Survey firms and pipeline operators map long corridors far from any airfield. Small electric aircraft turn back too soon, and crewed flights cost too much. These firms need a gasoline fixed-wing UAV that two people bring in a van, put together on site, launch from the catapult they already own and recover in a small field without a runway or net. It carries a mapping camera and, on some jobs, a further payload.

It works outdoors, with gasoline and two-stroke oil on its surfaces. If control power fails, the engine must stop and the aircraft must still be able to come down safely. This is a premium product: endurance and safe recovery come before price. Processes and suppliers are open.

| Need | Target or limit |
|---|---|
| Yearly volume | 60 |
| Endurance | 3 h |
| Distance per flight, still air | at least 250 km |
| Payload besides the 0.4 kg camera | 5 kg |
| Take-off mass | at most 36 kg |
| Span | at most 4 m |
| Longest piece in the van | at most 2.3 m |
| Load in turns and gusts | 4 g |
| Catapult | up to 10 g, release at up to 27 m/s |
| Landing field | 120 m across, 15 m trees around it, wind to 8 m/s |
| Sink rate at touchdown; mean landing shock | at most 6 m/s; at most 8 g |
| Temperature | -10 to 40 °C |

The catapult's carriage fixes these sizes:

| Contact | Size |
|---|---|
| Two pulling jaws | take 10 mm pins over 19 mm; pin ends 274 mm apart |
| Wing rests, 1,700 mm apart | hold a 30 mm round end in front and a 26 mm one behind, 543 mm between their end faces |
| Front rests from the pins | 434 mm aft, 232 mm up |

---

## Loads from the catapult, the turn and the canopy

I budget 23 kg ready to fly with the camera, 4.4 kg of fuel and 5 kg of payload: 32.4 kg.

- Launch: 32.4 kg × 10 g = 3.2 kN, or 1.59 kN a pin.
- Turn: (32.4 - 5.8 kg of wing) × 4 g / 2 = 522 N a side, about 0.6 m out: 310 N·m at each wing root.
- Canopy opening: about 4.3 kN, an estimate to be tested.

Distances along the fuselage (y) run aft from the spinner's tip.

## Keeping the canopy's way clear

| Choice | Taken | Rejected, and why |
|---|---|---|
| Landing | parachute and airbag | Belly slide: over 15 m trees at a glide of 1 in 10 it needs 150 m before it touches |
| Engine | nose | Tail: the canopy leaves upward and aft, past a 620 mm propeller |
| Tail | V, two panels | Central fin: the 564 mm parachute lid folds back over the rear deck to y = 1,954, where the fin would stand |
| Wing | two panels on a joiner | One piece: 3.5 m does not fit the van |
| Joiner | carbon tube, 505 g | Aluminium of the same size: 330 mm² × 980 mm × 2.7 g/cm³ = 870 g |

The nose engine has a price: its exhaust oil creeps along the belly towards the camera window, so the window sits behind a raised lip.

## A wing that comes off in the field

The wing has about 1.5 m², counted through the fuselage. At a lift coefficient of 1.3 it stalls at √(2 × 318 N / (1.225 × 1.5 × 1.3)) = 16 m/s.

The joiner is 39.7 mm outside and 34 mm inside. Its section modulus is 2,840 mm³, so 310 N·m gives 109 MPa. It slides 347 mm into each wing. A 10 mm carbon pin 120 mm behind it stops the wing from twisting. Two M6 screws a side, reached through the main hatch, hold the wing on.

Inside the wing, a 6 mm plywood spar with 10 × 2 mm carbon caps takes over from the joiner. The skins are 2 mm sandwich; tail and control surfaces need only 1 mm.

Batteries lie in the nose bay and the tank under the wing. I estimate the centre of gravity at y = 819 to 872, against a neutral point at 920. The forward end, with a full tank and no payload, is the awkward one: the small tail then wants about 24 m/s at release.

## Two hard pulls, each led into the frames

Two plywood side frames run from firewall to tail bulkhead, and both pulls end there.

**Launch.** Each steel peg screws into an aluminium bar behind the firewall, so the pull presses the bar against the firewall. The jaw's load acts 47.5 mm from the bar's end: 1.59 kN × 47.5 mm / 168 mm³ = 450 MPa at the 12 mm spigot. The steel at 36 HRC yields near 1,000 MPa. A 2 mm doubler round each shank passes load straight to the side frame.

**Canopy.** The riser's link lies under a lever, 12 mm from its pivot; a hook holds the lever's tail at 85 mm. The hook therefore feels a seventh of the pull, 0.6 kN. The lever bends by 0.6 kN × 73 mm = 44 N·m, about 530 MPa in its 5 × 10 mm section. The hook's nose is round about its own pivot, so the shock does not turn it or reach the servo. The lever's cheeks are threaded on the wing's centre sleeve, so the joiner carries the aircraft.

A servo arm holds the lid shut. When it swings away, a sprung pusher lifts the lid 25 mm into the wind, and the lid takes the pilot chute with it.

## Fuel and current for three hours

At a lift-to-drag ratio of 10, cruise at 100 km/h takes 32 N × 27.8 m/s = 0.9 kW, or 1.5 kW at the shaft with a propeller efficiency of 0.6. At 0.65 kg/kWh that is 2.9 kg of fuel in 3 h; the tank holds 4.4 kg. A bought 111 cc opposed twin gives 7.5 kW, which leaves power for climb. It drives the propeller directly and sits on rubber bushes, with washers larger than the firewall's holes.

There is no generator. The flight battery stores 22.2 V × 10 Ah = 222 Wh, and 55 W for 3 h uses 165 Wh. Ignition has its own battery: 24 Wh against 18 Wh.

If the flight battery fails, the reserve battery takes over the recovery servos, the autopilot with its radios and the airbag's blower. The blower needs 24 V and the reserve battery gives 11.1 V, so a step-up converter on the power board stands between them. With a servo stalled, (50 + 37 + 10) W / 0.9 = 108 W, or 9.7 A of the 15 A this battery is bought for. A minute of that, 320 m of descent, takes 1.8 of its 6.1 Wh.

## One servo size for every axis

Nine bought servos stall at 3.2 N·m and hold about a third of that for long. The surface horns, 32 mm against the servo's 25 mm arm, raise these to 4.1 and 1.4 N·m at the hinge. Needs are dynamic pressure × area × chord × hinge coefficient, or friction.

| Axis | Needs, N·m | Stall / lasting, N·m |
|---|---|---|
| Flap, 30° at 27 m/s | 447 Pa × 0.096 m² × 0.148 m × 0.3 = 1.9 | 4.1 / 1.4 |
| Aileron, 20° at cruise | 0.5 | 4.1 / 1.4 |
| Ruddervator, 25° at cruise | 0.4 | 4.1 / 1.4 |
| Throttle | under 1, an estimate | 3.2 / 1.1 |
| Canopy hook, 8 m/s wind | 102 N × 0.3 × 20 mm = 0.6 | 3.2 / 1.1 |
| Lid latch | 42 N × 0.37 × 20 mm = 0.3 | 3.2 / 1.1 |

Full flap is for launch only: it asks more than the lasting torque, so how long the servo bears it has to be tested. Hinges are bought pinned points, each leg bonded through a spar and a 9 mm block.

## What sixty aircraft a year can be made from

| Family | Material | Process | What it asks of the shape |
|---|---|---|---|
| Shells, skins, hatches, cowl | carbon or glass fabric in epoxy on a foam core | laid up by hand in moulds, vacuum-bagged | fuselage halves parted on the centreline, 2° draft |
| Frames, ribs, spars, skids | birch plywood | laser | flat plates, tabs with 0.2 mm play |
| Tips, fairings, pods, servo covers | PA12 | powder printing | cavities left open |
| Launch bar, sleeves, tubes | aluminium 7075 or 6061 | sawn, drilled | stock sections |
| Tail socket | aluminium 7075 | milled | one 22 mm thick block |
| Frame and launch doublers, cheeks, horns | aluminium | laser | flat |
| Pegs; lever and hook | 42CrMo4, 36 HRC | turned; laser | round; flat |
| Spinner; its backplate | aluminium 5052; 6061 | spun; turned | round |
| Tank | HDPE | rotational moulding | 20 mm corners |

Hand moulds and laser files suit 60 a year; pressed or injected shells would need costly tools.

## Hoses, leads, assembly and service

Fuel hoses leave the tank at its top, and the leads that pass it run below its floor, through grommets. Each wing and tail panel has one plug at its root.

The plywood frame is slotted together first. Release, latch, airbag and engine go on while it is open; then the shells close round it. Tank, batteries and most electronics go in through the hatches: the tank is 148 mm wide and the opening 152. The six surface servos come out on screwed covers in the lower skins.

## Check against the brief

| Target | Verdict |
|---|---|
| 60 a year, premium | processes suit it; not costed |
| 3 h | to be tested; fuel and both batteries suffice on paper |
| 250 km | to be tested; 300 km at 100 km/h |
| 5 kg payload | missed beside the camera, which fills the only payload plate: the camera needs a mount of its own elsewhere, since 5 kg there would upset the balance; its place has to be worked out, as the deck behind the plate is cut open under the power board; in the camera's place, to be tested at 10 g |
| Mass 36 kg | met, 32.4 kg |
| Span 4 m; longest piece 2.3 m | met, 3.5 m; met, 2.0 m (fuselage) |
| 4 g | to be tested; joiner 109 MPa, but the skins rest on hand sums |
| Catapult contacts | met as drawn: 10 mm pins over 19 mm, ends 2 × (80 + 57) = 274 mm apart; rests 1,700 mm apart, 30 and 26 mm round, 1,308 - 765 = 543 mm between end faces, 765 - 331 = 434 mm aft of the pins and 232 mm up |
| 10 g; 27 m/s | to be tested; pegs 450 MPa, 24 m/s wanted at worst |
| Field | to be tested; from 50 m up it drifts 50 / 5.3 × 8 = 75 m |
| Sink rate 6 m/s | to be tested; 5.3 m/s under 14 m² |
| Shock 8 g | to be tested; 5.3² / (2 × 0.3 × 9.81) + 1 = 5.8 g |
| Control power fails | to be tested at -10 °C; the kill switch opens, and a reserve battery feeds the recovery servos and, through a step-up converter, the airbag's blower, without which it would land harder: 9.7 A of 15 A, 1.8 Wh of 6.1 Wh |
| -10 to 40 °C | to be tested; cold eats into the quarter that flight and ignition battery each have in reserve |
| Gasoline and oil outside | missed: gasoline attacks the airbag's ABS box and cover in the belly and swells the engine's silicone bushes and plug cap boots; all must be of fuel-proof material |
| Two people, on site | to be tried; 32.4 / 2 = 16 kg each to lift it onto the catapult |

Two weak spots must go:

- One servo alone frees the parachute lid. A second, on its own converter, must be able to free it if the first jams; the catch for this has to be worked out.
- No partition separates tank and batteries. A fuel-tight one must keep them apart, yet come out for the tank, which slides in by way of the battery bay; the hose to the engine must pass the batteries in a fuel-tight sleeve, and the fuel side needs a vent. How it seals past the side frames, whose windows join the two bays, has to be worked out.

Two more stay open: the propeller has no brake, so a blade that stops more than about 30° below level strikes the ground at landing, and a device that parks it level has to be worked out; and the aircraft is nose-heavy with a full tank and no payload, which calls for a larger tail.

The model that follows has none of these changes yet, nor the fuel-proof materials, nor the camera's own mount. All must be in it before release.

design.py (build123d, millimetres) builds the pieces and their assembly, and ends with product, the parts list, where each made piece names the folder of its shop programs. Part 1 of 5:

FILE: design.py
"""Gasoline fixed-wing UAV: catapult launch, parachute recovery, V-tail.

x runs along the left wing, y aft from the spinner's tip, z up from the thrust line.
"""
import math
from bisect import bisect
from collections import namedtuple
from functools import cache

from build123d import *


THRUST_HEIGHT = 293  # above the tip of the lower blade
GLUE = 0.15  # bond line under a skin
RIM = 0.09  # each half skin stops this short of its parting plane
PLAY = 0.2  # of tabs in their slots
THIN, PLY, THICK = 4, 6, 9  # birch plywood

# ---- Laminates. Every shell, skin and hatch and the cowl is laid up wet in a female mould, vacuum-bagged and post-cured.
# The epoxy bears gasoline and two-stroke oil, and in 30 K a wing skin and its plywood spar grow apart by 0.15 mm.
# With resin and paint each weighs 0.5 kg a square metre and mm. Thickness, cloth outside and inside, PMI foam core
Layup = namedtuple("Layup", "thickness outside inside core")
SHELL_LAYUP = Layup(1.5, "carbon twill 200 g/m2", "carbon 160 g/m2 at 45 degrees", 1)  # glass in its place over the satellite antenna
HATCH_LAYUP = Layup(1.5, "glass twill 200 g/m2", "glass 160 g/m2 at 45 degrees", 1.2)  # the control receiver listens through these
COWL_LAYUP = Layup(1.5, "carbon twill 200 g/m2", "glass 160 g/m2 at 45 degrees", 1)
WING_LAYUP = Layup(2, "carbon twill 245 g/m2 at 45 degrees", "carbon 245 g/m2 at 45 degrees", 1.5)
TAIL_LAYUP = Layup(1, "carbon 120 g/m2 at 45 degrees", "carbon 90 g/m2 at 45 degrees", 0.8)  # flaps and ailerons too
LAMINATE = "fabric"

# ---- Fuselage
SHELL = SHELL_LAYUP.thickness
RIDGE = 2  # degrees by which deck and belly fall from the seam: the draft
BILGE = 4.5  # fullness of the lower corners
# y, half width, belly, deck, fullness of the shoulders
HULL = ((96, 87, -44, 45, 4.5), (114, 97, -55, 53, 4.5), (140, 103, -68, 62, 4.5), (200, 110, -94, 81, 4.5),
        (312, 121, -122, 106, 4.5), (420, 129, -129, 126, 5), (590, 135, -134, 157, 5.5), (700, 135, -137, 173, 7),
        (800, 135, -139, 179, 7.5), (920, 135, -142, 174, 7.5), (1060, 135, -144, 161, 7), (1230, 134, -146, 149, 6),
        (1400, 130, -140, 135, 5.5), (1600, 118, -100, 114, 5), (1800, 101, -52, 87, 4.5), (1930, 86, -22, 65, 4.5),
        (1970, 75, -11, 56, 4.5), (2000, 50, 4, 41, 4.5))
NOSE_Y, SEAM_Y, TAIL_ROUND_Y, LENGTH = 96, 312, 1930, 2000
SILL_DEPTH = SHELL + GLUE
UNDER_SILL = 2 * SILL_DEPTH
SEAM_GAP = 0.6  # round each hatch
Cut = namedtuple("Cut", "half y0 y1 corner")
MAIN_HATCH, LID, BELLY_HATCH = Cut(86, 383, 814, 20), Cut(86, 826, 1390, 20), Cut(72, 925, 1365, 20)
MAIN_WAY, RELEASE_WAY, CHUTE_WAY, BELLY_WAY = Cut(76, 418, 790, 8), Cut(52, 831, 924, 8), Cut(76, 914, 1374, 8), Cut(62, 955, 1335, 8)
DECK_SILL, BELLY_SILL = Cut(98, 369, 1400, 0), Cut(81, 916, 1374, 0)
HATCH_SCREWS, REAR_HATCH_SCREWS = ([(x, y) for x in (57, -57)] for y in (401, 800))
BELLY_SCREWS = [(x, y) for y in (940, 1350) for x in (45, -45)]
HATCH_RIB_X, HATCH_RIB_H = 45, 16
DECK_VENT = (1411, 14)  # y, diameter
COWL_WALL, RING_Y, COWL_SCREW_Y, HUB_HOLE = COWL_LAYUP.thickness, 292, 302, 52
COWL_SCREW_ANGLES = (52, 25, -28)
INLET, INLET_AT = (40, 49, 4), (76, 103, 4.5, 25)  # width, height, corner; x, y, z of its middle, degrees by which it faces outward
SIDE_WINDOW = (165, 243, -31, 34, 5)  # y from, to, z from, to, corner
CHIN, CHIN_CORNER = ((104, 27, -93), (160, 32, -105), (262, 34, -116)), 14  # y, half width, bottom
CHIN_MOUTH = (-22, 22, -87, -57, 10)  # x from, to, z from, to, corner
AIR_OUTLET = Cut(80, 252, 380, 12)  # open to the rim
LEAD_HOLE, LEAD_HOLE_D = (358, 31), 24  # y, angle round the section; the plug cap passes it on its lead
SWITCH_HOLE, WHIP_HOLE, STATIC_HOLE = (490, 12), (1760, -72), (1480, 0)
FUEL_HOLE, VENT_HOLE, DRAINS = (690, 0), (640, -35), ((17, 540), (17, 730))  # drains: x, y
SKIDS = ((475, 738), (1380, 1500))
SKID_T, SKID_H = 12, 16
HEAT_SHIELD, SHIELD_T = Cut(79, RING_Y, 470, 0), 1  # on the belly behind the exhausts
COWL_LINER = (150, 250, -62, 42)  # heat shield beside each cylinder and silencer: y from, to, angle round the section from, to
SEAM_TAPE_W, SEAM_TAPE_T, TAPE_BED = 25, 0.3, 0.15  # glass tape in epoxy behind each seam
SEAM_TAPES = {"Front deck": (322, 368, 1), "Rear deck": (1420, 1920, 1), "Front belly": (322, 734, -1), "Rear belly": (1383, 1920, -1)}  # y from, to, side

# ---- Frames
FRAME_X = 84
BAY = FRAME_X - THIN / 2  # half the room between the frames
FIREWALL_BACK = SEAM_Y + THICK
FORMER_Y = (548, 738)
MAIN_BULKHEAD_Y, REAR_BULKHEAD_Y, TAIL_BULKHEAD_Y = 911, 1379, 1714
LAP_Z = -75  # where the slots of frames and bulkheads meet
FLOOR_Z = -32  # upper face
TAB = 30
TANK_FLOOR_Y, TANK_FLOOR_TABS, DECK_TABS = 410, (440, 640, 830), (960, 1140, 1330)
FIREWALL_TABS, TAIL_TABS = (-45, 45), (20,)
RAIL_Y, RAIL_W, TRAY_Z, TRAY_SCREW_X = (1068, 1352), 24, 20, 58
TRAY = Cut(74, 962, 1370, 8)
ANTENNA_SHELF, ANTENNA_SHELF_Z = (1384, 1454), 88
HARNESS, HARNESS_HOLE = [(x, -70) for x in (62, -62)], 22  # through each former
FRAME_WINDOWS = ((340, 430, -12, 76), (450, 530, -12, 95), (566, 720, -14, 104), (756, 866, -14, 104),
                 (352, 530, -98, -54), (566, 720, -108, -54), (756, 890, -112, -54), (932, 1130, -114, -54), (1150, 1360, -114, -54),
                 (985, 1120, -22, 4), (1160, 1305, -22, 4), (1400, 1540, -82, 72), (1560, 1690, -42, 46),
                 (950, 1040, 30, 112), (1058, 1148, 34, 114), (1166, 1256, 30, 108), (1274, 1360, 34, 102))  # y from, to, z from, to
HOSE_WAY, FRAME_DOUBLER_T = (720, 126), 2  # y, z

# ---- Wing and tail. At 4 g each wing's root bears 310 N m, which is 110 MPa in the joiner. Where the joiner ends, the spar's caps bear 110 MPa,
# and the upper skin 6 N/mm against the 9 at which it buckles between two ribs.
SKIN = TAIL_LAYUP.thickness
HINGE_GAP = 1.2  # from the hinge line to the wall on either side of it
SKIN_CORNER = 3
# rows: x, leading edge, hinge line, trailing edge; bevel: of the hinge wall above and below; spar: y at root and tip, thickness
Panel = namedtuple("Panel", "rows camber thickness bevel spar ribs skin")
WING = Panel(((0, 590, 1046, 1225), (827, 841, 1125, 1225), (1560, 1064, 1255, 1320)), 0.02, 0.11, (6, 16),
             (749, 1128, PLY), (175, 350, 454, 707, 880, 1058, 1162, 1360), WING_LAYUP.thickness)  # NACA 2411
TAIL = Panel(((0, 1565, 1783, 1885), (490, 1751, 1880, 1940)), 0, 0.12, (14, 14),
             (1602, 1776, PLY), (115, 219, 360), SKIN)  # NACA 0012
NOSE_RIB_X = 690  # the hard rib over the pod's nose
SPAR_CAP = (1000, 10, 2)  # carbon strip along the top and the bottom of the spar's front face
ROOT_X, WING_Z, DIHEDRAL = 143, 123, 1.5
VEE, VEE_Z, TAIL_ROOT, TAIL_FAIRING_REACH = 42, 6, 155, -75
ROOT_GAP, ROOT_HEEL, DOUBLER_INSET = 0.3, 2.5, 3  # the wing's seat is so much thicker on each side at the trailing edge, for the cloth to go in
ROOT_BLEND = (42, 10, 0.4)  # the blend meets the hull so far ahead of and behind the seat, so many degrees above and below it, and runs out so deep under it
BLEND_STEP, ROOT_EDGE = 6, 1
WING_AT = Pos(ROOT_X, 0, WING_Z) * Rot(0, -DIHEDRAL, 0)
TAIL_AT = Pos(0, 0, VEE_Z) * Rot(0, -VEE, 0) * Pos(TAIL_ROOT, 0, 0)
# beyond the last row: x, and how far leading and trailing edge draw in, share of the thickness
WING_TIP = ((0, 0, 0, 1), (22, 8, -3, 0.95), (38, 18, -3, 0.76), (47, 36, 6, 0.28))
TAIL_TIP = ((0, 0, 0, 1), (16, 7, -1, 0.92), (26, 15, 1, 0.66), (31, 28, 8, 0.22))
# bay: the rib inboard of the servo; hang: degrees down as drawn; lean: of the horn; pocket: width of the upper hinge pockets
Surface = namedtuple("Surface", "panel x0 x1 bevel hinges bay hang up down lean pocket")
FLAP = Surface(WING, 4, 655, (4, 16), tuple(range(30, 571, 90)), 1, 0, 0, 30, 15, 22)
AILERON = Surface(WING, 831, 1556, (16, 4), tuple(range(900, 1501, 200)), 5, 10, 20, 15, 0, 9)
RUDDERVATOR = Surface(TAIL, 4, 486, (14, 14), (50, 250, 450), 0, 20, 25, 25, 0, 9)
SURFACES = {"flap": FLAP, "aileron": AILERON, "ruddervator": RUDDERVATOR}
HINGE_D, HINGE_LEG, POCKET, POCKET_REACH = 4.5, 20, 9, 9  # pinned hinge points
HINGE_BLOCK, AILERON_LEG_RISE = (18, 8.4), 10  # each leg is bonded in a block behind its spar; degrees, toward the middle of the thin aileron
REAR_SPAR, NOSE_SPAR = -8.5, 10  # their middles from the hinge line
HORN_R, HORN_ROOT, LEVER_T, LINK_PIN = 32, (12.1, 38), 3, 2.5
HORN_RIB_END, HORN_KEYS, HORN_KEY_D = 58, (19, 30), 5  # each horn is bonded between two ribs, and the epoxy keys through its holes
SURFACE_ROD, THROTTLE_ROD, RELEASE_ROD = 98, 148, 58  # from pin to pin
CLEVIS_L, CLEVIS_W, ROD_START = 22, 8, 14
JOINER_Y, JOINER_Z, JOINER_D, JOINER_BORE, JOINER_IN = 880, 141, 40, 34, 350
SLEEVE_D, WING_SLEEVE_L, CENTRE_SLEEVE_L = 42, 356, 283
JOINER_PLAY, CUSHION_T = 0.3, 3  # play on the diameter; the foam at each end takes up the error of its length
WING_PIN, WING_PLUG = (1000, 135, 10), (945, 134, 16)  # y, z, diameter
SOCKET_BUSH, SOCKET_FLOAT = (22, -8.5, -2.5), 1.5  # each root socket floats in a rubber bush: diameter, from, to
WING_BOLT_Y, WING_BOLT_Z, BOLT_GUIDE, TEE_NUT_D = (660, 770), 9, (12, 7, 54), 7.5  # guide: diameter, bore, length
DOUBLER_X = -(ROOT_GAP + SHELL + GLUE + PLY / 2)
TAIL_TUBE_Y, TAIL_TUBE_D, TAIL_TUBE_WALL, TAIL_TUBE = 1700, 16, 2, (-130, 120)
TAIL_PIN_Y, TAIL_LEAD_Y = 1750, 1665
TAIL_LOCK_X, TAIL_LOCK_SEAT = -11, 12
SOCKET_REACH, SOCKET_T, SOCKET_BORE, SOCKET_BOLTS = 72, 22, 48, ((-16, -18), (16, -18))
SOCKET_DOWELS, DOWEL_D, DOWEL_SEAT = ((-19, -2), (19, -2)), 5, 8
POD_X, POD_Z, POD_D, POD_Y, POD_WALL = 707, -12, 32, (799, 1060), 3  # y of its nose and of the joint between its two lengths
BUFFER, KNOB, CAP_FLOOR = (30, 34, 9), (26, 22, 9), 12  # the black ends: diameter, length, edge radius; what lies under the screw's head
POD_TAIL = ((POD_Y[1], POD_D, POD_Z), (1120, 31, -11.5), (1180, 26, -9), (1240, 18, -6))  # y, diameter, height
# The stub grows out of the wing's top and carries the knob: y, half width, reach of the fillets, bottom, widest line, top
STUB = ((1118, 5, 4, 10, 16, 18), (1142, 10, 7, 4, 13.5, 18), (1166, 12.5, 9, -3, 9.5, 17.5), (1190, 13.5, 9, -10, 5, 15.5), (1214, 13.5, 7.5, -16, 0.5, 12.5),
        (1238, 13, 4.5, -19.5, -4, 9), (1262, 12.5, 1.5, -21.5, -8, 5), (1286, 11.5, 0, -22.5, -11, 0.5))
STUB_SPINE = 18  # solid between the hollows of the trailing edge
POD_SEAT, POD_PEG, POD_RELIEF = (818, 1096), (8, -20), 0.8  # bonded from, to; diameter, height
PITOT = (580, 985)  # it takes total pressure only, which the wing leaves unchanged

# ---- Standard servo, 40 x 20 with holes at 49.5 x 10, and its cover
SERVO_L, SERVO_W, SERVO_UP, SERVO_DOWN, SERVO_MID, SERVO_EARS, EAR_T = 40.4, 20, 10, 26.7, -10.1, 54.5, 2.5
EAR_HOLES = [(x, y) for x in (-24.75, 24.75) for y in (-5, 5)]  # about the middle of the case
ARM_Z, ARM_R, SERVO_LEAD = 20, 25, (10.1, 0, -22.7)
SERVO_TORQUE, SERVO_SPEED = 3.2, 460
COVER, COVER_T, COVER_SEAT, COVER_MID = (68, 80), 2.5, -10.2, -2
COVER_SCREWS = [(x, z) for x in (-24, 24) for z in (-34, 34)]

# ---- Engine and propeller
SPINNER_D, SPINNER_TIP, SPINNER_BACK, SPINNER_T = 100, 3, 92, 1.2
SPINNER_LINE = ((7, 0), (34, 42), (50, 87))  # radius, distance from its tip
BLADE_SLOT = (46, 58)  # width, start from the tip
SPACER_D, SPACER_WALL = 8, 1  # round the spinner's screw
BACKPLATE_T, HUB_T, HUB_D, WASHER_T, WASHER_D = 5, 24, 50, 4, 44
PILOT_D, PILOT_L, BOLT_CIRCLE, PROP_BOLTS = 10, 40, 30, 6
PROP_D, PROP_PITCH, PROP_LEAN = 620, 380, 20
BLADE = ((14, 34, 0.5), (48, 38, 0.34), (90, 48, 0.2), (150, 53, 0.14), (210, 48, 0.12), (265, 36, 0.1), (298, 24, 0.1), (PROP_D / 2, 12, 0.12))  # radius, chord, thickness
CYLINDER_Y, HEAD_X, CAP_X, ENGINE_BACK, ENGINE_PLATE = 205, 104, (116, 140), 258, 6
CAP_OUTLET, CAP_TURN = (22, 16), 18  # where the lead leaves the plug cap
MOUNTS = [(x, z) for x in (35, -35) for z in (45, -45)]  # M6 on 70 x 90
# Each bolt runs right through two rubber bushes, one on either side of the firewall, and a washer larger than the hole.
MOUNT_D, MOUNT_H, MOUNT_SQUEEZE, MOUNT_HOLE, MOUNT_BORE, MOUNT_WASHER, STANDOFF_D, STANDOFF_FLANGE = 25, 10, 1, 15, 10, 1.5, 16, 3
STANDOFF_L, STANDOFF_SPIGOT = SEAM_Y - MOUNT_H - ENGINE_BACK, 2 * MOUNT_H + THICK
PORT_X, PORT_Z, PORT_SCREWS = 66, -34, (-15, 15)  # exhaust flange
TAIL_PIPE, TAIL_PIPE_LEAN = 78, 33  # the pipes lean inboard and end in the free stream behind the chin
THROTTLE_X, THROTTLE_Z, THROTTLE_SWING = 26, -56, 75
FILTER_AT, SENSOR_HOLE = (-22, -78), (0, 62)  # in the firewall
BAR, BAR_HALF, BAR_Z, BAR_BOLTS = 20, 80, -102, (28, -28)  # launch bar
PEG = ((14, 35), (18, 38), (10, 57))  # diameter, up to what length; the carriage's jaws take the end pin, and the collar keeps them off the shell
PEG_SPIGOT, PEG_THREAD = (12, 22), 14  # the spigot takes the bending off the thread: 450 MPa at 10 g
PEG_ROOT = PEG_SPIGOT[1] + PEG_THREAD
LAUNCH_DOUBLER_Y, LAUNCH_DOUBLER_Z = (381, 441), (-88, -24)  # its top edge from, to; its height at the firewall and at that edge

# ---- Fuel, recovery, avionics, payload
TANK, TANK_Y, TANK_R, TANK_WALL, NECK = (148, 320, 145), 720, 20, 3, (38, 14, 25)  # neck: diameter, height, bore
TANK_STRAPS, STRAP_W, STRAP_T, CHOCK = (620, 790), 25, 1.5, (8, 24)  # chock: wall, reach along the load
DIP_HOSE_X, DIP_HOSE_GAP = 7, 3  # beside the pickup; its end above the tank's bottom
LID_OPEN, LID_SCREW_Y, LID_CROSS_RIB_Y = 181.2, 1053, 992
LID_TAPE, TAPE_T = Cut(40, LID.y1 - 12, LID.y1 + 13, 0), 0.4  # the lid's hinge
LATCH_X, LATCH_Y, LATCH_Z, LATCH_RAMP = 65, 968, 132, 4  # the servo's output, at its ears; degrees
LATCH_SCREWS = ((50, 108), (50, 84))  # x, z: undone from the tank bay, they free the lid if its servo fails
PUSHER_AT, PUSHER_D, PUSHER_WASHER, PUSHER_GUIDE, PUSHER_RANGE, PUSHER_THREAD = (66, 922), 6, 1, 18, (-1.5, 25), 7
SPRING_D, SPRING_WIRE, SPRING_L = 9, 0.8, 50  # 10 N with the lid shut, 4 N at the end of the stroke; the lid weighs 1.8 N there
LEVER_PIVOT, LEVER_BOSS, LEVER_HEEL, LEVER_OPEN, RELEASE_LEVER_T = (847, 167), 8.5, (25, 7), 118, 5  # y, z; heel: length, width
LINK_SEAT, LINK_TILT, LINK_D, LINK_INSIDE = (859, 162.3), 9, 6, (42, 22)  # with its payload the aircraft hangs from here within 6 degrees of level, tank full or empty
HOOK_PIVOT, HOOK_R, HOOK_NOSE, HOOK_LEVER, HOOK_OPEN = (932, 140), (20, 29), (62, 105), 15, 60  # nose, from and to, and lever in degrees
CHEEK_T, CHEEK_GAP, CHEEK_RING, PIVOT_BUSH, HOOK_SHIM = 4, 6, 8, 8, 1.2
STAY_AT, STAY_D, STAY_WALL = (895.5, 62), 16, 2  # the cross tube that keeps the cheeks from turning on the sleeve
RELEASE_SERVO, RELEASE_TAB = (HOOK_PIVOT[0], HOOK_PIVOT[1] - RELEASE_ROD), 40
CHUTE, PILOT_CHUTE, PILOT_CHUTE_Y, RISER_D = (138, 375, 92), (2 * HATCH_RIB_X - THIN, 110, 28), 1120, 5
# The airbag fills under the belly during the descent; its 300 mm of stroke stop 5.3 m/s at 6 g on average.
AIRBAG = Cut(48, FORMER_Y[1] + (PLY + PLAY) / 2, MAIN_BULKHEAD_Y - (PLY + PLAY) / 2, 8)
AIRBAG_TOP, AIRBAG_SCREWS = -84, ((30, -122), (-30, -122))
BOARD, BOARD_Y, BOARD_LIFT = (150, 190, 1.6), 1244, 8
BOARD_HOLES = [(x, y) for x in (-70, 70) for y in (-90, -21, 90)]
BOARD_PLUGS = {"battery": (0, 86), "autopilot": (0, -90), "reserve": (-56, -89), "kill": (68, -62), "throttle": (68, -40), "airbag": (68, 68),
               "recovery": (-68, -64), "camera": (-68, -38), "left wing": (68, 1), "right wing": (-68, 1), "left tail": (68, 40), "right tail": (-68, 40)}
# The batteries lie across the nose bay. The centre of gravity is at y = 839 dry, 851 with full tank and payload, and at most 872 with payload
# and no fuel: a tenth of the mean chord ahead of the neutral point at y = 920.
BATTERY, BATTERY_AT, BATTERY_STRAPS = (44, 130, 76), Pos(0, 446) * Rot(0, 0, 90), (-25, 25)
BATTERY_SOCKET, XT90, LEAD_POLES = (50, 24), (21, 10, 22), (3.6, -3.6)  # on the pack's front face: x, z
IGNITION_BATTERY, IGNITION_BATTERY_AT, KILL_AT = (35, 105, 20), Pos(-14, 520) * Rot(0, 0, 90), (63, 522)
RESERVE_BATTERY = (IGNITION_BATTERY[0], 62, 14)  # it lies on a foam pad on the ignition battery, under the same strap
IGNITION_SOCKET, RESERVE_SOCKET, EC2, XT30 = -42, 23, (13, 6, 12), (10, 5, 10)  # along each pack's top; neither plug fits the other's socket
CAMERA_Y, DAMPERS, DAMPER_H, PAYLOAD_PLATE, LENS_HOLE = 1018, [(x, y) for x in (-48, 48) for y in (-48, 48)], 15, (116, 116, 3), 72
WINDOW_D, WINDOW_T, WINDOW_Z, WINDOW_LIP = 65, 2, -143.5, 3  # the lip sheds the oil that creeps along the belly
CAMERA_SCREWS = (-25, 25)
AUTOPILOT, AUTOPILOT_Y, PAD_T = (45, 85, 23), 1005, 5
RADIO_Y, RADIO_X = 1108, 50


# ======== Places

def stand(origin, z_dir, x_dir=None):
    return Location(Plane(origin, x_dir=x_dir, z_dir=z_dir))


def across(y, x=0, z=0):
    """A plate that stands across the fuselage; its z points forward."""
    return stand((x, y, z), (0, -1, 0), (1, 0, 0))


def lengthwise(x, y=0, z=0):
    """A plate that stands along the fuselage; its z points to the left wing."""
    return stand((x, y, z), (1, 0, 0), (0, 1, 0))


def flipped(v):
    return Vector(-v.X, v.Y, v.Z)


def other(place, even="y"):
    """The same place on the right-hand side, for a piece that is even about that one of its own axes."""
    p = Plane(place)
    return stand(flipped(p.origin), flipped(p.z_dir) * (-1 if even == "z" else 1), flipped(p.x_dir) * (-1 if even == "x" else 1))


def both(places, even="y"):
    places = places if isinstance(places, list) else [places]
    return places + [other(p, even) for p in places]


def spot(place, *at):
    return (place * Pos(*at)).position


def polar(r, angle):
    return r * math.cos(math.radians(angle)), r * math.sin(math.radians(angle))


def tan(angle):
    return math.tan(math.radians(angle))


def steps(a, b, count):
    return [a + (b - a) * k / count for k in range(count + 1)]


OVER = Rot(180, 0, 0)


# ======== Plain bodies

def rod(d, z0, z1, place=Location()):
    return place * Solid.make_cylinder(d / 2, z1 - z0, Plane.XY.offset(z0))


def block(x0, x1, y0, y1, z0, z1, corner=0, along=Axis.Z):
    box = Solid.make_box(x1 - x0, y1 - y0, z1 - z0, Plane((x0, y0, z0)))
    return box.fillet(corner, box.edges().filter_by(along) if along else box.edges()) if corner else box


def prism(cut, side, grow=0):
    """An outline in plan, drawn up through the deck (side 1) or down through the belly (-1)."""
    z0, z1 = sorted((side * 60, side * 220))
    return block(-cut.half - grow, cut.half + grow, cut.y0 - grow, cut.y1 + grow, z0, z1, cut.corner + grow)


def plate(sketch, thickness):
    with BuildPart() as part:
        extrude(sketch, thickness / 2, both=True)
    return part.part


def turned(*outline):
    """Revolved about z from (diameter, z) corners."""
    with BuildPart() as part:
        with BuildSketch(Plane.XZ):
            Polygon(*[(d / 2, z) for d, z in outline], align=None)
        revolve(axis=Axis.Z)
    return part.part


def tube(d, bore, z0, z1):
    return turned((bore, z0), (d, z0), (d, z1), (bore, z1))


def mirrored(shape):
    with BuildPart() as part:
        mirror(shape, Plane.YZ)
    return part.part


def patch(x0, x1, y0, y1, corner=0):
    face = Pos((x0 + x1) / 2, (y0 + y1) / 2) * Face.make_rect(abs(x1 - x0), abs(y1 - y0))
    return face.fillet_2d(corner, face.vertices()) if corner else face


def plan_of(cut, grow=0):
    return patch(-cut.half - grow, cut.half + grow, cut.y0 - grow, cut.y1 + grow, cut.corner + grow)


def slot(x, y, wide, high):
    """The opening for a tab of that size."""
    return patch(x - (wide + PLAY) / 2, x + (wide + PLAY) / 2, y - (high + PLAY) / 2, y + (high + PLAY) / 2)


def discs(d, *centres):
    return [Pos(*c) * Face(Wire.make_circle(d / 2)) for c in centres]


def curve(points):
    return Edge.make_spline([Vector(p) for p in points], parameters=list(range(len(points))))


def closed(first, second):
    """The outline between two runs of edges that go the same way."""
    ends = ((first[0] @ 0, second[0] @ 0), (first[-1] @ 1, second[-1] @ 1))
    start, end = ([Edge.make_line(a, b)] if (a - b).length > 1e-4 else [] for a, b in ends)
    return Wire([*first, *end, *second[::-1], *start])


def between(upper, lower):
    """The flat face between two rows of points."""
    face = Face(closed([curve(lower)], [curve(upper)]))
    return face if face.normal_at().Z > 0 else -face


# ======== The fuselage's skin

@cache
def hull_row(y):
    """Half width, belly, deck and fullness at y, on curves that never overshoot the rows."""
    k = min(max(bisect([r[0] for r in HULL], y) - 1, 0), len(HULL) - 2)

    def slope(j, i):
        p, q = ((HULL[n + 1][i] - HULL[n][i]) / (HULL[n + 1][0] - HULL[n][0]) for n in (max(j - 1, 0), min(j, len(HULL) - 2)))
        return 2 * p * q / (p + q) if p * q > 0 else 0

    h = HULL[k + 1][0] - HULL[k][0]
    t = (y - HULL[k][0]) / h
    return [(1 - t) ** 2 * ((1 + 2 * t) * HULL[k][i] + t * h * slope(k, i))
            + t * t * ((3 - 2 * t) * HULL[k + 1][i] + (t - 1) * h * slope(k + 1, i)) for i in range(1, 5)]


def hull_skin(y, angle):
    half, low, high, full = hull_row(y)
    c, s = polar(1, angle)
    power = full if s > 0 else BILGE
    r = (abs(c) ** power + abs(s) ** power) ** (-1 / power)
    return Vector(half * r * c, y, (low + high) / 2 + r * s * ((high - low) / 2 - half * r * c * tan(RIDGE)))


@cache
def hull_normal(y, angle):
    return (hull_skin(y + 1, angle) - hull_skin(y - 1, angle)).cross(hull_skin(y, angle + 0.1) - hull_skin(y, angle - 0.1)).normalized()


def under_hull(y, angle, depth):
    """That deep under the skin, in the plane of the section at y."""
    normal = hull_normal(y, angle)
    way = Vector(normal.X * (abs(angle) < 90), 0, normal.Z)
    return hull_skin(y, angle) - way * (depth / way.dot(normal))


def hull_points(y, depth, seam=0):
    """The left half of the section at y, that deep under the skin, from belly to deck."""
    return [under_hull(y, angle, depth) + Vector(seam * (abs(angle) == 90), 0, 0) for angle in steps(-90, 90, 36)]


@cache
def hull(y0, y1, depth=0, half=False):
    wires, end = [], min(y1, TAIL_ROUND_Y)
    stations = steps(y0, end, max(round((end - y0) / 30), min(round((end - y0) / 9), 20), 2))
    for y in stations + [y1 - (y1 - end) * share for share in (0.64, 0.36, 0.15, 0)] * (y1 > end):
        points = hull_points(y, depth, RIM * half)
        wires.append(Wire([curve(points), Edge.make_line(points[-1], points[0]) if half else curve([flipped(p) for p in points[::-1]])]))
    return Solid.make_loft(wires)


def hull_z(x, y, side=1, depth=0):
    """Height of the deck (side 1) or the belly (-1)."""
    half, low, high, full = hull_row(y)
    power = full if side > 0 else BILGE
    z = (low + high) / 2 + side * (1 - abs(x / half) ** power) ** (1 / power) * ((high - low) / 2 - abs(x) * tan(RIDGE))
    return z - depth / deck_normal(x, y, side).Z if depth else z


def deck_normal(x, y, side):
    along_x, along_y = (hull_z(x + dx, y + dy, side) - hull_z(x - dx, y - dy, side) for dx, dy in ((0.5, 0), (0, 0.5)))
    return Vector(-along_x, -along_y, 1).normalized() * side


def on_deck(x, y, side=1):
    return stand((x, y, hull_z(x, y, side)), deck_normal(x, y, side))


def on_hull(y, angle):
    return stand(hull_skin(y, angle), hull_normal(y, angle))


def deck_line(half, y, side, depth):
    return [curve([(x, y, hull_z(x, y, side, depth)) for x in steps(a, b, 8)]) for a, b in ((-half, 0), (0, half))]


def deck_sheet(cut, side, depth, spare=0):
    """A piece of deck or belly, one shell thick."""
    stations = steps(cut.y0 - spare, cut.y1 + spare, round((cut.y1 - cut.y0) / 20))
    return Solid.make_loft([closed(*(deck_line(cut.half + spare, y, side, d) for d in (depth, depth + SHELL))) for y in stations])


def hull_section(y, thickness, depth=SHELL + GLUE):
    """The largest flat plate of that thickness that stands inside the shell at y."""
    middle = sum(hull_row(y)[1:3]) / 2
    faces = zip(hull_points(y - thickness / 2, depth), hull_points(y + thickness / 2, depth))
    points = [min(pair, key=lambda p: math.hypot(p.X, p.Z - middle)) for pair in faces]
    return between([(-p.X, p.Z) for p in points], [(p.X, p.Z) for p in points])


# ======== The skin of wing and tail

def chord_at(panel, x):
    """Leading edge, hinge line and trailing edge at x."""
    rows = panel.rows
    k = min(max(bisect([r[0] for r in rows], x) - 1, 0), len(rows) - 2)
    t = (x - rows[k][0]) / (rows[k + 1][0] - rows[k][0])
    return [a + t * (b - a) for a, b in zip(rows[k][1:], rows[k + 1][1:])]


def foil_point(panel, x, t, side, depth=0, ends=None):
    """A point of the NACA section at t squared of the chord, on the upper (side 1) or lower face, that deep under it."""
    lead, trail = ends or chord_at(panel, x)[::2]
    u = t * t
    half = 5 * panel.thickness * (0.2969 * t - 0.126 * u - 0.3516 * u ** 2 + 0.2843 * u ** 3 - 0.1036 * u ** 4)
    camber = panel.camber * (1 - ((u - 0.4) / (0.4 if u < 0.4 else 0.6)) ** 2)
    laminate = (SKIN + RIM) * u + 4 * (panel.skin - SKIN) * u * (1 - u)
    point = Vector(x, lead + u * (trail - lead), (camber + side * half) * (trail - lead) + side * laminate)
    if depth:
        way = (foil_point(panel, x, t + 1e-4, side, 0, ends) - foil_point(panel, x, t - 1e-4, side, 0, ends)).normalized()
        point += Vector(0, way.Z, -way.Y) * side * depth
    return point


def foil_t(panel, x, y, side, depth):
    lead, _, trail = chord_at(panel, x)
    aim = y
    for _ in range(3):
        t = math.sqrt(max(aim - lead, 0.01) / (trail - lead))
        aim += y - foil_point(panel, x, t, side, depth).Y
    return t


def foil_z(panel, x, y, side, depth=None):
    """That deep under the outside, or else at the bond line under the fixed panel's skin."""
    depth = panel.skin + GLUE if depth is None else depth
    return foil_point(panel, x, foil_t(panel, x, y, side, depth), side, depth).Z


def foil_middle(panel, x, y):
    return round((foil_z(panel, x, y, 1) + foil_z(panel, x, y, -1)) / 2, 1)


def skin_line(panel, x, side, depth, bevel=None, gap=HINGE_GAP):
    """Half a section, front to back: of the fixed panel, or (with its bevels) of what lies behind the hinge line."""
    _, hinge, trail = chord_at(panel, x)
    way = 1 if bevel else -1
    lean = tan((bevel or panel.bevel)[side < 0])
    foot = corner = Vector(x, hinge + way * (gap + depth * math.hypot(1, lean)), side * RIM)
    for _ in range(3):
        z = foil_z(panel, x, corner.Y, side, depth)
        corner = Vector(x, foot.Y + way * lean * abs(z), z)
    reach = SKIN_CORNER - depth
    wall = corner + (foot - corner).normalized() * reach
    edge = foil_t(panel, x, corner.Y + way * reach, side, depth)
    if not bevel:
        points = [foil_point(panel, x, t, side, depth) for t in steps(0, edge, 16)]
        points[0] += Vector(0, 0, side * RIM)
        return [curve(points), Edge.make_bezier(points[-1], corner, wall), Edge.make_line(wall, foot)]
    points = [foil_point(panel, x, t, side, depth) for t in steps(edge, foil_t(panel, x, trail - SKIN - 0.3, side, depth), 5)]
    end = Vector(x, trail - depth, side * RIM)
    lip = Edge.make_bezier(points[-1], (x, end.Y, points[-1].Z), end)
    return [Edge.make_line(foot, wall), Edge.make_bezier(wall, corner, points[0]), *([curve(points), lip] if depth < SKIN else [curve([*points[:-1], end])])]


def skin(panel, stations, side, bevel=None):
    return Solid.make_loft([closed(*(skin_line(panel, x, side, d, bevel) for d in (0, SKIN if bevel else panel.skin))) for x in stations], True)


def panel_body(panel, stations, depth, bevel=None, gap=HINGE_GAP):
    return Solid.make_loft([closed(*(skin_line(panel, x, side, depth, bevel, gap) for side in (1, -1))) for x in stations], True)


def foil_wire(panel, x, ends, depth=0, span=(0, 1)):
    return closed(*([curve([foil_point(panel, x, t, side, depth, ends) for t in steps(*span, 16)])] for side in (1, -1)))


def web(panel, place, s0, s1, thickness, count=12, bunch=1, depth=None):
    """The outline of an upright plate between the skins, from s0 to s1 along the x of its place."""
    stations = [s0 + (s1 - s0) * t ** bunch for t in steps(0, 1, count)]

    def height(s, side):
        return side * min(side * foil_z(panel, p.X, p.Y, side, depth) for p in (spot(place, s, 0, e * thickness / 2) for e in (1, -1)))

    return between(*([(s, height(s, side)) for s in stations] for side in (1, -1)))


def upright(a, b):
    way = (Vector(b) - Vector(a)).normalized()
    return stand(Vector(a), way.cross(Vector(0, 0, 1)), way)


def main_spar_at(panel):
    return upright((0, panel.spar[0]), (panel.rows[-1][0], panel.spar[1]))


def hinge_spar_at(panel, x, offset):
    """A spar along that stretch of the hinge line which passes x, so far behind it."""
    k = bisect([r[0] for r in panel.rows], x) - 1
    return upright(*((r[0], r[2]) for r in panel.rows[k:k + 2])) * Pos(0, 0, -offset)


def along_spar(place, x):
    """How far along a spar the station x lies, and its y there."""
    p = Plane(place)
    s = (x - p.origin.X) / p.x_dir.X
    return s, p.origin.Y + s * p.x_dir.Y


def lead_way(panel, x):
    """Where the servo leads pass the rib at x."""
    y = max(along_spar(main_spar_at(panel), x)[1] + 26, TAIL_LEAD_Y if panel is TAIL else (WING_PLUG[0] - 15) * (x < WING_SLEEVE_L))
    return y, foil_middle(panel, x, y) + 2


# ======== Linkages

def hinge_at(surface, x):
    """On the hinge line: z along it outboard, x aft, y up."""
    way = Plane(hinge_spar_at(surface.panel, surface.x0, 0)).x_dir
    return stand((x, chord_at(surface.panel, x)[1], 0), way, Vector(0, 0, 1).cross(way))


def leg_rise(surface):
    return AILERON_LEG_RISE * (surface is AILERON)


def hanging(surface):
    hinge = hinge_at(surface, surface.x0)
    return hinge * Rot(0, 0, -surface.hang) * hinge.inverse()


def horn_at(surface):
    middle = sum(surface.panel.ribs[surface.bay:surface.bay + 2]) / 2
    return hinge_at(surface, 2 * middle - spot(hinge_at(surface, middle), -SURFACE_ROD - SERVO_MID, 0, COVER_MID - ARM_Z).X)


def servo_frame_corners(surface, place):
    ribs = surface.panel.ribs[surface.bay:surface.bay + 2]
    faces = (ribs[0] + (THIN + PLAY) / 2, ribs[1] - (THIN + PLAY) / 2)
    half = COVER[0] / 2 + 6
    return [(x, (face - spot(place, x, COVER_SEAT, 0).X) / Plane(place).z_dir.X) for x, face in ((-half, faces[0]), (half, faces[0]), (half, faces[1]), (-half, faces[1]))]


@cache
def cover_at(surface):
    """The middle of the servo's ears, tipped to the slope of the lower skin, with its frame just on that skin."""
    place = horn_at(surface) * Pos(-SURFACE_ROD - SERVO_MID, 0, -ARM_Z)
    front, back = (foil_z(surface.panel, p.X, p.Y, -1) for p in (spot(place, x, 0, 0) for x in (-40, 40)))
    place = place * Rot(0, 0, math.degrees(math.atan2(back - front, 80)))
    corners = [spot(place, x, COVER_SEAT, z) for x, z in servo_frame_corners(surface, place)]
    return Pos(0, 0, max(foil_z(surface.panel, p.X, p.Y, -1) - p.Z for p in corners)) * place


def in_plan(place, x, z):
    """A place that lies on its side, seen from above."""
    p, way = spot(place, x, COVER_SEAT, z), Plane(place).x_dir
    return stand((p.X, p.Y, 0), (0, 0, 1), (way.X, way.Y, 0))


def skin_cuts(owner, side):
    """What is punched out of a skin: name, place, length, width, corner radius."""
    surfaces = {name: s for name, s in SURFACES.items() if owner in (s, s.panel)}
    cuts = [(name + " hinge pocket", in_plan(hinge_at(s, x), 0, 0), 2 * POCKET_REACH, s.pocket if side > 0 else POCKET, 4.2) for name, s in surfaces.items() for x in s.hinges]
    if side < 0 and owner in surfaces.values():
        cuts.append(("horn slot", in_plan(horn_at(owner), sum(HORN_ROOT) / 2, 0), HORN_ROOT[1] - HORN_ROOT[0] + 4, LEVER_T + 0.6, 1.6))
    elif side < 0:
        cuts += [(name + " servo hatch", in_plan(cover_at(s), 0, COVER_MID), COVER[0] + 1, COVER[1] + 1, 5.5) for name, s in surfaces.items()]
    return cuts


Linkage = namedtuple("Linkage", "servo arm rod pin")


def linkage(servo, pin, length, toward):
    """The servo's arm and its pushrod, set so that the rod reaches the pin; of the two ways, that nearer to toward."""
    plane = servo * Pos(0, 0, ARM_Z)
    aim = Plane(plane).to_local_coords(pin)
    reach = math.hypot(aim.X, aim.Y)
    spread = math.degrees(math.acos((ARM_R ** 2 + reach ** 2 - length ** 2) / (2 * ARM_R * reach)))
    arms = [servo * Rot(0, 0, math.degrees(math.atan2(aim.Y, aim.X)) + s * spread) for s in (1, -1)]
    arm = max(arms, key=lambda a: Plane(a).x_dir.dot(Vector(toward)))
    start = spot(arm, ARM_R, 0, ARM_Z)
    link = stand(start, Plane(servo).z_dir, pin - start)
    return Linkage(servo, arm, link, link * Pos(length, 0, 0) * Rot(0, 0, 180))


def panel_at(panel):
    return WING_AT if panel is WING else TAIL_AT


def surface_linkage(surface):
    at = panel_at(surface.panel)
    pin = spot(at * hanging(surface) * horn_at(surface), *polar(HORN_R, surface.lean - 90), 0)
    return linkage(at * cover_at(surface) * Pos(SERVO_MID, 0, 0) * Rot(0, 0, 180), pin, SURFACE_ROD, -Plane(at).z_dir)


def servo_opening(x, y, angle):
    """Window, lead notch and pilot holes for a servo whose output stands at x, y."""
    place = Pos(x, y) * Rot(0, 0, angle) * Pos(SERVO_MID, 0)
    return [place * f for f in (slot(0, 0, SERVO_L + 0.3, SERVO_W + 0.3), slot(SERVO_L / 2, 0, 5, 3.5), *discs(2.2, *EAR_HOLES))]


def through_wing(x, y, z):
    """Where a level rod at y, z meets the wing's station x, in the rib's own plane."""
    return y, (z - WING_Z) / math.cos(math.radians(DIHEDRAL)) - x * tan(DIHEDRAL)


THROTTLE_SERVO_Y = CYLINDER_Y + THROTTLE_ROD
BRACKET_X = THROTTLE_X - ARM_Z - PLY / 2
BAR_Y = FIREWALL_BACK + BAR / 2
COLLAR_X = WING.ribs[1] - (THIN + THICK) / 2
BULKHEAD_BACK = MAIN_BULKHEAD_Y + PLY / 2
RELEASE_BRACKET_X = -ARM_Z - PLY / 2
FORK_BLOCK, BLADE_BLOCK = REAR_SPAR - (THIN + THICK) / 2, NOSE_SPAR + (THIN + THICK) / 2
PIPE_AT = Pos(0, 66, -32) * Rot(0, TAIL_PIPE_LEAN, 0)
PUSHER_Z = round(hull_z(*PUSHER_AT, 1, SHELL + 0.2) - PUSHER_WASHER - 1.7, 1)  # under its washer and button head
PUSHER_L = SPRING_L + PUSHER_GUIDE + PUSHER_RANGE[1]


# ======== Fuselage shells and covers

def root_holes():
    """Through the wing's seat: y, z, diameter."""
    bolt_z = spot(WING_AT, -1, 0, WING_BOLT_Z).Z
    return [(JOINER_Y, JOINER_Z, SLEEVE_D + 1), (*WING_PIN[:2], WING_PIN[2] + 1), (*WING_PLUG[:2], WING_PLUG[2] + 2 * SOCKET_FLOAT),
            *((y, bolt_z, BOLT_GUIDE[1]) for y in WING_BOLT_Y)]


def shell_holes():
    """Drilled in a jig: place, diameter, and how far to either side of that place the wall may lie."""
    root = [(lengthwise(ROOT_X, y, z), d, 6) for y, z, d in root_holes()]
    tail = [(TAIL_AT * lengthwise(-30, y), d, 20) for y, d in ((TAIL_TUBE_Y, TAIL_TUBE_D + 4), (TAIL_LEAD_Y, 14))]
    return [*root, *tail, *((on_deck(*at, -1), 5, 5) for at in DRAINS), (on_hull(*LEAD_HOLE), LEAD_HOLE_D, 12), (on_hull(*STATIC_HOLE), 4.2, 5),
            (lengthwise(100, BAR_Y, BAR_Z), PEG[0][0] + 2, 20)]


def left_shell_holes():
    return [(on_hull(*at), d, 8) for at, d in ((SWITCH_HOLE, 6.2), (VENT_HOLE, 10), (FUEL_HOLE, 12.2), (WHIP_HOLE, 6.2))]


def blend_line(turn, depth):
    """A point on the rim of the wing's seat, and the line from its broken edge to the hull, which it meets at a tangent.

    The turn is 0 at the leading edge, 90 above and -90 below.
    """
    reach, spread, sink = ROOT_BLEND
    ahead, above = polar(1, turn)

    def rim(a):
        t, side = abs(polar(1, a / 2)[1]), math.copysign(1, polar(1, a)[1])
        point = foil_point(WING, 0, t, side) + Vector(-ROOT_GAP, 0, side * ROOT_HEEL * t ** 16)
        return spot(WING_AT, point.X, point.Y, point.Z * (abs(a) != 180))

    start, inboard = rim(turn), -Plane(WING_AT).x_dir
    outward = inboard.cross(rim(turn - BLEND_STEP) - rim(turn + BLEND_STEP)).normalized()
    half, low, high, _ = hull_row(start.Y)
    angle = math.degrees(math.atan2((start.Z - (low + high) / 2) / ((high - low) / 2 - half * tan(RIDGE)), start.X / half))
    landing = start.Y - reach * ahead, angle + spread * math.tanh(2.5 * above)
    normal = hull_normal(*landing)
    end = hull_skin(*landing) - normal * sink
    chord = end - start
    leave, arrive = (inboard + chord.normalized() * 0.6).normalized(), (chord - normal * chord.dot(normal)).normalized()
    flare = math.degrees(math.atan2(leave.dot(outward), leave.dot(inboard)))
    mitre = tan(45 - flare / 2)
    start, end, broken = start + (inboard - outward * mitre) * depth, end - normal * depth, ROOT_EDGE * mitre * (not depth)
    return start - outward * broken, Edge.make_bezier(start + leave * broken, start + leave * 0.4 * chord.dot(inboard), end - arrive * 0.4 * chord.length, end)


@cache
def wing_seat(depth=0):
    """Deck and flank flow out to the wing's root section. Its foot lies inside the hull."""
    rim, lines = zip(*(blend_line(turn, depth) for turn in range(-180, 180, BLEND_STEP)))

    def ring(points):
        return Wire(Edge.make_spline(points, periodic=True, parameters=list(range(len(points) + 1))))

    rings = [ring([line @ share for line in lines]) for share in steps(0, 1, 8)]
    foot = ring([Vector(FRAME_X / 2, p.Y, p.Z / 2) for p in (line @ 1 for line in lines)])
    edge = [] if depth else Shell.make_loft([ring(rim), rings[0]], True).faces()
    return Solid(Shell([Face(ring(rim)), *edge, *Shell.make_loft(rings).faces(), *Shell.make_loft([rings[-1], foot], True).faces(), Face(foot)])).fix()


@cache
def half_body(y0, depth=0):
    return hull(y0, LENGTH - depth, depth, True).fuse(wing_seat(depth))


SHELL_OPENINGS = ((MAIN_HATCH, 1), (LID, 1), (BELLY_HATCH, -1), (AIRBAG, -1))


@cache
def shell():
    with BuildPart() as part:
        add(half_body(SEAM_Y))
        add(half_body(SEAM_Y - 1, SHELL), mode=Mode.SUBTRACT)
        add([*(prism(cut, side, SEAM_GAP) for cut, side in SHELL_OPENINGS), rod(DECK_VENT[1], 100, 200, Pos(0, DECK_VENT[0])),
             *(rod(d, -reach, reach, place) for place, d, reach in shell_holes())], mode=Mode.SUBTRACT)
    return part.part


def make_left_shell():
    with BuildPart() as part:
        add(shell())
        add([rod(d, -reach, reach, place) for place, d, reach in left_shell_holes()], mode=Mode.SUBTRACT)
    return part.part


def make_right_shell():
    return mirrored(shell())


def deck_piece(cut, side, depth, screws, openings=()):
    with BuildPart() as part:
        add(deck_sheet(cut, side, depth, 2 * bool(cut.corner)))
        if cut.corner:
            add(prism(cut, side), mode=Mode.INTERSECT)
        add([*openings, *(rod(4.5, -8, 3, on_deck(x, y, side)) for x, y in screws)], mode=Mode.SUBTRACT)
    return part.part


LID_SCREWS = [(x, LID_SCREW_Y) for x in (60, -60)]


def make_main_hatch():
    return deck_piece(MAIN_HATCH, 1, 0, HATCH_SCREWS + REAR_HATCH_SCREWS)


def make_parachute_lid():
    return deck_piece(LID, 1, 0, LID_SCREWS)


def make_payload_hatch():
    return deck_piece(BELLY_HATCH, -1, 0, BELLY_SCREWS, [rod(LENS_HOLE, -160, -120, Pos(0, CAMERA_Y))])


def make_deck_sill():
    return deck_piece(DECK_SILL, 1, SILL_DEPTH, HATCH_SCREWS + REAR_HATCH_SCREWS, [prism(way, 1) for way in (MAIN_WAY, RELEASE_WAY, CHUTE_WAY)])


def make_belly_sill():
    return deck_piece(BELLY_SILL, -1, SILL_DEPTH, BELLY_SCREWS, [prism(BELLY_WAY, -1)])


def seam_tape(name):
    """Bonded into the left shell by half its width; the right shell closes on the other half."""
    y0, y1, side = SEAM_TAPES[name]
    depths = SHELL + TAPE_BED, SHELL + TAPE_BED + SEAM_TAPE_T
    with BuildPart() as part:
        add(Solid.make_loft([closed(*(deck_line(SEAM_TAPE_W / 2, y, side, d) for d in depths)) for y in steps(y0, y1, round((y1 - y0) / 20))]))
    return part.part


def tape_relief(y):
    return patch(-SEAM_TAPE_W / 2 - 1, SEAM_TAPE_W / 2 + 1, -200, 200) - hull_section(y, PLY, SILL_DEPTH + TAPE_BED + SEAM_TAPE_T)


def make_heat_shield():
    """Its front edge lies on the cowl ring, in the lee of the cowl."""
    beds = [(HEAT_SHIELD.y0, RING_DEPTH), (SEAM_Y - 5, RING_DEPTH), *((y, 0) for y in steps(SEAM_Y - 1, HEAT_SHIELD.y1, 10))]
    with BuildPart() as part:
        add(Solid.make_loft([closed(*(deck_line(HEAT_SHIELD.half, y, -1, bed - TAPE_BED - d) for d in (SHIELD_T, 0))) for y, bed in beds], True))
    return part.part


def cowl_screw_places():
    return both([on_hull(COWL_SCREW_Y, angle) for angle in COWL_SCREW_ANGLES])


def chin(inset):
    body = Solid.make_loft([(across(y) * patch(inset - half, half - inset, bottom + inset, -36, CHIN_CORNER - inset)).outer_wire() for y, half, bottom in CHIN])
    return body.split(Plane(across(CHIN[0][0] + inset) * OVER)).split(Plane(across(CHIN[-1][0] - inset))) if inset else body


def cowl_body(y1, depth=0):
    return hull(NOSE_Y + depth, y1, depth).fuse(chin(depth))


def cowl_openings():
    """Outline, its place, and how far it is cut to either side of that place."""
    *middle, yaw = INLET_AT
    inlet, facing = patch(-INLET[0] / 2, INLET[0] / 2, -INLET[1] / 2, INLET[1] / 2, INLET[2]), Pos(*middle) * Rot(0, 0, yaw) * across(0)
    return {"left inlet": (inlet, facing, 16), "right inlet": (inlet, other(facing, "x"), 16), "chin mouth": (patch(*CHIN_MOUTH), across(CHIN[0][0]), 4),
            "left window": (patch(*SIDE_WINDOW), lengthwise(HEAD_X), 20), "right window": (patch(*SIDE_WINDOW), lengthwise(-HEAD_X), 20),
            "air outlet": (plan_of(AIR_OUTLET), Pos(0, 0, CHIN[-1][2]), 30)}


def cutter(outline, place, reach):
    return place * Pos(0, 0, -reach) * Solid.extrude(outline, (0, 0, 2 * reach))


def make_cowl():
    with BuildPart() as part:
        add(cowl_body(SEAM_Y - 0.4))
        add(cowl_body(SEAM_Y + 1, COWL_WALL), mode=Mode.SUBTRACT)
        add([cutter(*opening) for opening in cowl_openings().values()], mode=Mode.SUBTRACT)
        add([rod(HUB_HOLE, -10, 5, across(NOSE_Y)), *(rod(3.4, -5, 2, place) for place in cowl_screw_places())], mode=Mode.SUBTRACT)
    return part.part


@cache
def make_left_cowl_liner():
    y0, y1, *angles = COWL_LINER

    def line(y, depth):
        return [curve([under_hull(y, angle, depth) for angle in steps(*angles, 20)])]

    with BuildPart() as part:
        add(Solid.make_loft([closed(*(line(y, COWL_WALL + TAPE_BED + d) for d in (0, SHIELD_T))) for y in steps(y0, y1, 10)]))
        add(cutter(*cowl_openings()["left window"]), mode=Mode.SUBTRACT)
    return part.part


def make_right_cowl_liner():
    return mirrored(make_left_cowl_liner())


RING_DEPTH = COWL_WALL + 0.15


def make_cowl_ring():
    with BuildPart() as part:
        add(hull(RING_Y, SEAM_Y, RING_DEPTH))
        add(hull(RING_Y - 1, SEAM_Y + 1, 8.5), mode=Mode.SUBTRACT)
        add([rod(4, -12, 0, place) for place in cowl_screw_places()], mode=Mode.SUBTRACT)
    return part.part


def skid(y0, y1):
    stations = steps(y0, y1, 12)
    with BuildSketch() as sketch:
        add(between([(y, hull_z(0, y, -1, -0.1)) for y in stations],
                    [(y, hull_z(0, y, -1) - 3 - (SKID_H - 3) * (1 - (2 * (y - y0) / (y1 - y0) - 1) ** 4)) for y in stations]))
    return plate(sketch.sketch, SKID_T)


def make_keel_skid():
    return skid(*SKIDS[0])

def make_tail_skid():
    return skid(*SKIDS[1])


def hatch_rib(y0, y1, side, *free_edge):
    """Follows the inside of a hatch from y0 to y1; the corners of its free edge are given as y and depth under the skin."""
    def at(y, depth):
        return y, hull_z(HATCH_RIB_X + THIN / 2, y, side, depth)

    bonded = [at(y, SHELL + 0.1) for y in steps(y0, y1, 14)]
    with BuildSketch() as sketch:
        with BuildLine():
            Spline(*bonded)
            Polyline(bonded[0], *(at(*corner) for corner in free_edge), bonded[-1])
        make_face()
    return sketch.sketch


def plain_hatch_rib(way, side):
    y0, y1, deep = way.y0 + 4, way.y1 - 4, SHELL + HATCH_RIB_H
    return plate(hatch_rib(y0, y1, side, (y0, 6), *((y, deep) for y in steps(y0 + 50, y1 - 50, 3)), (y1, 6)), THIN)


def make_main_hatch_rib():
    return plain_hatch_rib(MAIN_WAY, 1)


def make_payload_hatch_rib():
    return plain_hatch_rib(BELLY_WAY, -1)


def make_window_bezel():
    """Its flange is bonded to the inside of the payload hatch."""
    centre, flange, top = Pos(0, CAMERA_Y), LENS_HOLE + 10, WINDOW_Z + 5
    with BuildPart() as part:
        add(rod(flange, WINDOW_Z, top, centre))
        add(hull(CAMERA_Y - flange, CAMERA_Y + flange, SHELL + TAPE_BED), mode=Mode.INTERSECT)
        add(rod(LENS_HOLE - 3 * PLAY, WINDOW_Z - WINDOW_LIP, top, centre))
        add([rod(WINDOW_D + 3 * PLAY, WINDOW_Z, top, centre), rod(WINDOW_D - 5, WINDOW_Z - WINDOW_LIP, top, centre)], mode=Mode.SUBTRACT)
    return part.part


def make_camera_window():
    return pin(WINDOW_D, 0, WINDOW_T)


# ======== Frames

def anchor_holes():
    return discs(SLEEVE_D + PLAY, (JOINER_Y, JOINER_Z)) + discs(STAY_D + PLAY, STAY_AT)


def make_side_frame():
    y0, y1, x = FIREWALL_BACK, TAIL_BULKHEAD_Y - PLY / 2, FRAME_X + THIN / 2
    stations = steps(y0, y1, 40)
    bolt_z = WING_Z + WING_BOLT_Z - (ROOT_X - FRAME_X) * tan(DIHEDRAL)
    with BuildSketch() as sketch:
        add(between([(y, hull_z(x, y, 1, UNDER_SILL)) for y in stations], [(y, hull_z(x, y, -1, SILL_DEPTH)) for y in stations]))
        add([patch(SEAM_Y, y0, z - TAB / 2, z + TAB / 2) for z in FIREWALL_TABS] + [patch(y1, y1 + PLY, z - TAB / 2, z + TAB / 2) for z in TAIL_TABS])
        add([patch(*window, 10) for window in FRAME_WINDOWS], mode=Mode.SUBTRACT)
        add([slot(y, LAP_Z - 50, PLY, 100) for y in (*FORMER_Y, MAIN_BULKHEAD_Y, REAR_BULKHEAD_Y)], mode=Mode.SUBTRACT)
        add([slot(y, FLOOR_Z - THIN / 2, TAB, THIN) for y in TANK_FLOOR_TABS + DECK_TABS], mode=Mode.SUBTRACT)
        add([slot(y, TRAY_Z - PLY / 2, RAIL_W - 8, PLY) for y in RAIL_Y], mode=Mode.SUBTRACT)
        add(slot(sum(ANTENNA_SHELF) / 2, ANTENNA_SHELF_Z - THIN / 2, TAB, THIN), mode=Mode.SUBTRACT)
        add(patch(y0 - 1, y0 + BAR, -140, BAR_Z + BAR / 2), mode=Mode.SUBTRACT)  # for the launch peg
        add(patch(TAIL_LEAD_Y - 14, y1 + 20, 64, 140, 8), mode=Mode.SUBTRACT)  # for the tail tube and lead
        add(anchor_holes() + discs(BOLT_GUIDE[0] + 0.3, *((y, bolt_z) for y in WING_BOLT_Y)), mode=Mode.SUBTRACT)
        with Locations(HOSE_WAY):
            SlotOverall(32, 14, mode=Mode.SUBTRACT)
    return plate(sketch.sketch, THIN)


def make_frame_doubler():
    """Round centre sleeve and release stay, where the fuselage hangs from wing and parachute."""
    front, back, foot = JOINER_Y - 38, MAIN_BULKHEAD_Y - (PLY + PLAY) / 2, STAY_AT[1] - STAY_D
    with BuildSketch() as sketch:
        Polygon((front, JOINER_Z - 24), (STAY_AT[0] - 20, foot), (back, foot),
                *((y, hull_z(FRAME_X + THIN / 2 + FRAME_DOUBLER_T, y, 1, UNDER_SILL)) for y in steps(back, front, 2)), align=None)
        add(anchor_holes(), mode=Mode.SUBTRACT)
    return plate(sketch.sketch, FRAME_DOUBLER_T)


def make_firewall():
    with BuildSketch() as sketch:
        add(hull_section(SEAM_Y + THICK / 2, THICK))
        add([slot(s * (FRAME_X - 1.2), z, THIN + 2.4, TAB) for s in (1, -1) for z in FIREWALL_TABS], mode=Mode.SUBTRACT)  # room for epoxy inboard of each tab
        add(slot(BRACKET_X, THROTTLE_Z, PLY + PLAY, 24), mode=Mode.SUBTRACT)
        add(discs(MOUNT_HOLE, *MOUNTS) + discs(6.6, *((x, BAR_Z) for x in BAR_BOLTS)) + discs(12.2, FILTER_AT) + discs(12, SENSOR_HOLE), mode=Mode.SUBTRACT)
        with Locations((THROTTLE_X, THROTTLE_Z - ARM_R)):
            SlotOverall(24, 13, 90, mode=Mode.SUBTRACT)  # throttle rod
    return plate(sketch.sketch, THICK)


def bulkhead(y):
    """Under the deck sill, with a slot from above for each side frame."""
    with BuildSketch() as sketch:
        add(hull_section(y, PLY))
        add(patch(-DECK_SILL.half - 1, DECK_SILL.half + 1, 60, 200) - hull_section(y, PLY, UNDER_SILL), mode=Mode.SUBTRACT)
        add([slot(x, LAP_Z + 150, THIN, 300) for x in (FRAME_X, -FRAME_X)], mode=Mode.SUBTRACT)
        add([patch(x - 11, x + 11, -66, 72, 10) for x in (107, -107)], mode=Mode.SUBTRACT)
    return sketch.sketch


def former(y, openings):
    with BuildSketch() as sketch:
        add(bulkhead(y))
        add([patch(-FRAME_X, FRAME_X, FLOOR_Z - THIN, 200), patch(-150, 150, 90, 200), patch(-42, 42, -110, -56, 14), *discs(HARNESS_HOLE, *HARNESS)], mode=Mode.SUBTRACT)
        add(openings, mode=Mode.SUBTRACT)
    return plate(sketch.sketch, PLY)


def make_front_former():
    return former(FORMER_Y[0], tape_relief(FORMER_Y[0]))


def make_tank_former():
    return former(FORMER_Y[1], discs(4.5, *AIRBAG_SCREWS))


def make_main_bulkhead():
    with BuildSketch() as sketch:
        add(bulkhead(MAIN_BULKHEAD_Y))
        add([patch(-42, 42, -110, -50, 14), *discs(HARNESS_HOLE, *HARNESS), *discs(4.5, *AIRBAG_SCREWS, *LATCH_SCREWS)], mode=Mode.SUBTRACT)
        add(patch(-RELEASE_WAY.half, RELEASE_WAY.half, JOINER_Z + 17, 200), mode=Mode.SUBTRACT)  # for the riser and the lid's ribs
        add(slot(0, JOINER_Z, CHEEK_GAP + 2 * CHEEK_T + PLAY, SLEEVE_D), mode=Mode.SUBTRACT)  # steadies the release sideways
        add(slot(RELEASE_BRACKET_X, RELEASE_SERVO[1] + SERVO_MID, PLY, RELEASE_TAB), mode=Mode.SUBTRACT)
    return plate(sketch.sketch, PLY)


def make_rear_bulkhead():
    with BuildSketch() as sketch:
        add(bulkhead(REAR_BULKHEAD_Y))
        add([patch(-66, 66, -116, -48, 14), patch(-68, 68, -24, 12, 10), patch(-56, 56, 28, 72, 14)], mode=Mode.SUBTRACT)
        add(patch(-42, 42, ANTENNA_SHELF_Z - 2, ANTENNA_SHELF_Z + 32, 8), mode=Mode.SUBTRACT)  # the antenna comes out through here
    return plate(sketch.sketch, PLY)


def make_tail_bulkhead():
    with BuildSketch() as sketch:
        add(hull_section(TAIL_BULKHEAD_Y, PLY))
        add([slot(x, z, THIN + PLAY / 2, TAB) for x in (FRAME_X, -FRAME_X) for z in TAIL_TABS], mode=Mode.SUBTRACT)
        add([Pos(0, VEE_Z) * hole for hole in discs(6.6, *SOCKET_BOLTS) + discs(DOWEL_D, *SOCKET_DOWELS)], mode=Mode.SUBTRACT)
        add([patch(-44, 44, 36, 78, 18), *discs(44, (60, -22), (-60, -22)), tape_relief(TAIL_BULKHEAD_Y)], mode=Mode.SUBTRACT)
    return plate(sketch.sketch, PLY)


def shelf(y0, y1, tabs, openings, thickness=THIN, tab=TAB):
    """A level plate between the side frames."""
    with BuildSketch() as sketch:
        add(patch(-BAY, BAY, y0, y1))
        add([patch(-BAY - THIN, BAY + THIN, y - tab / 2, y + tab / 2) for y in tabs])
        add(openings, mode=Mode.SUBTRACT)
    return plate(sketch.sketch, thickness)
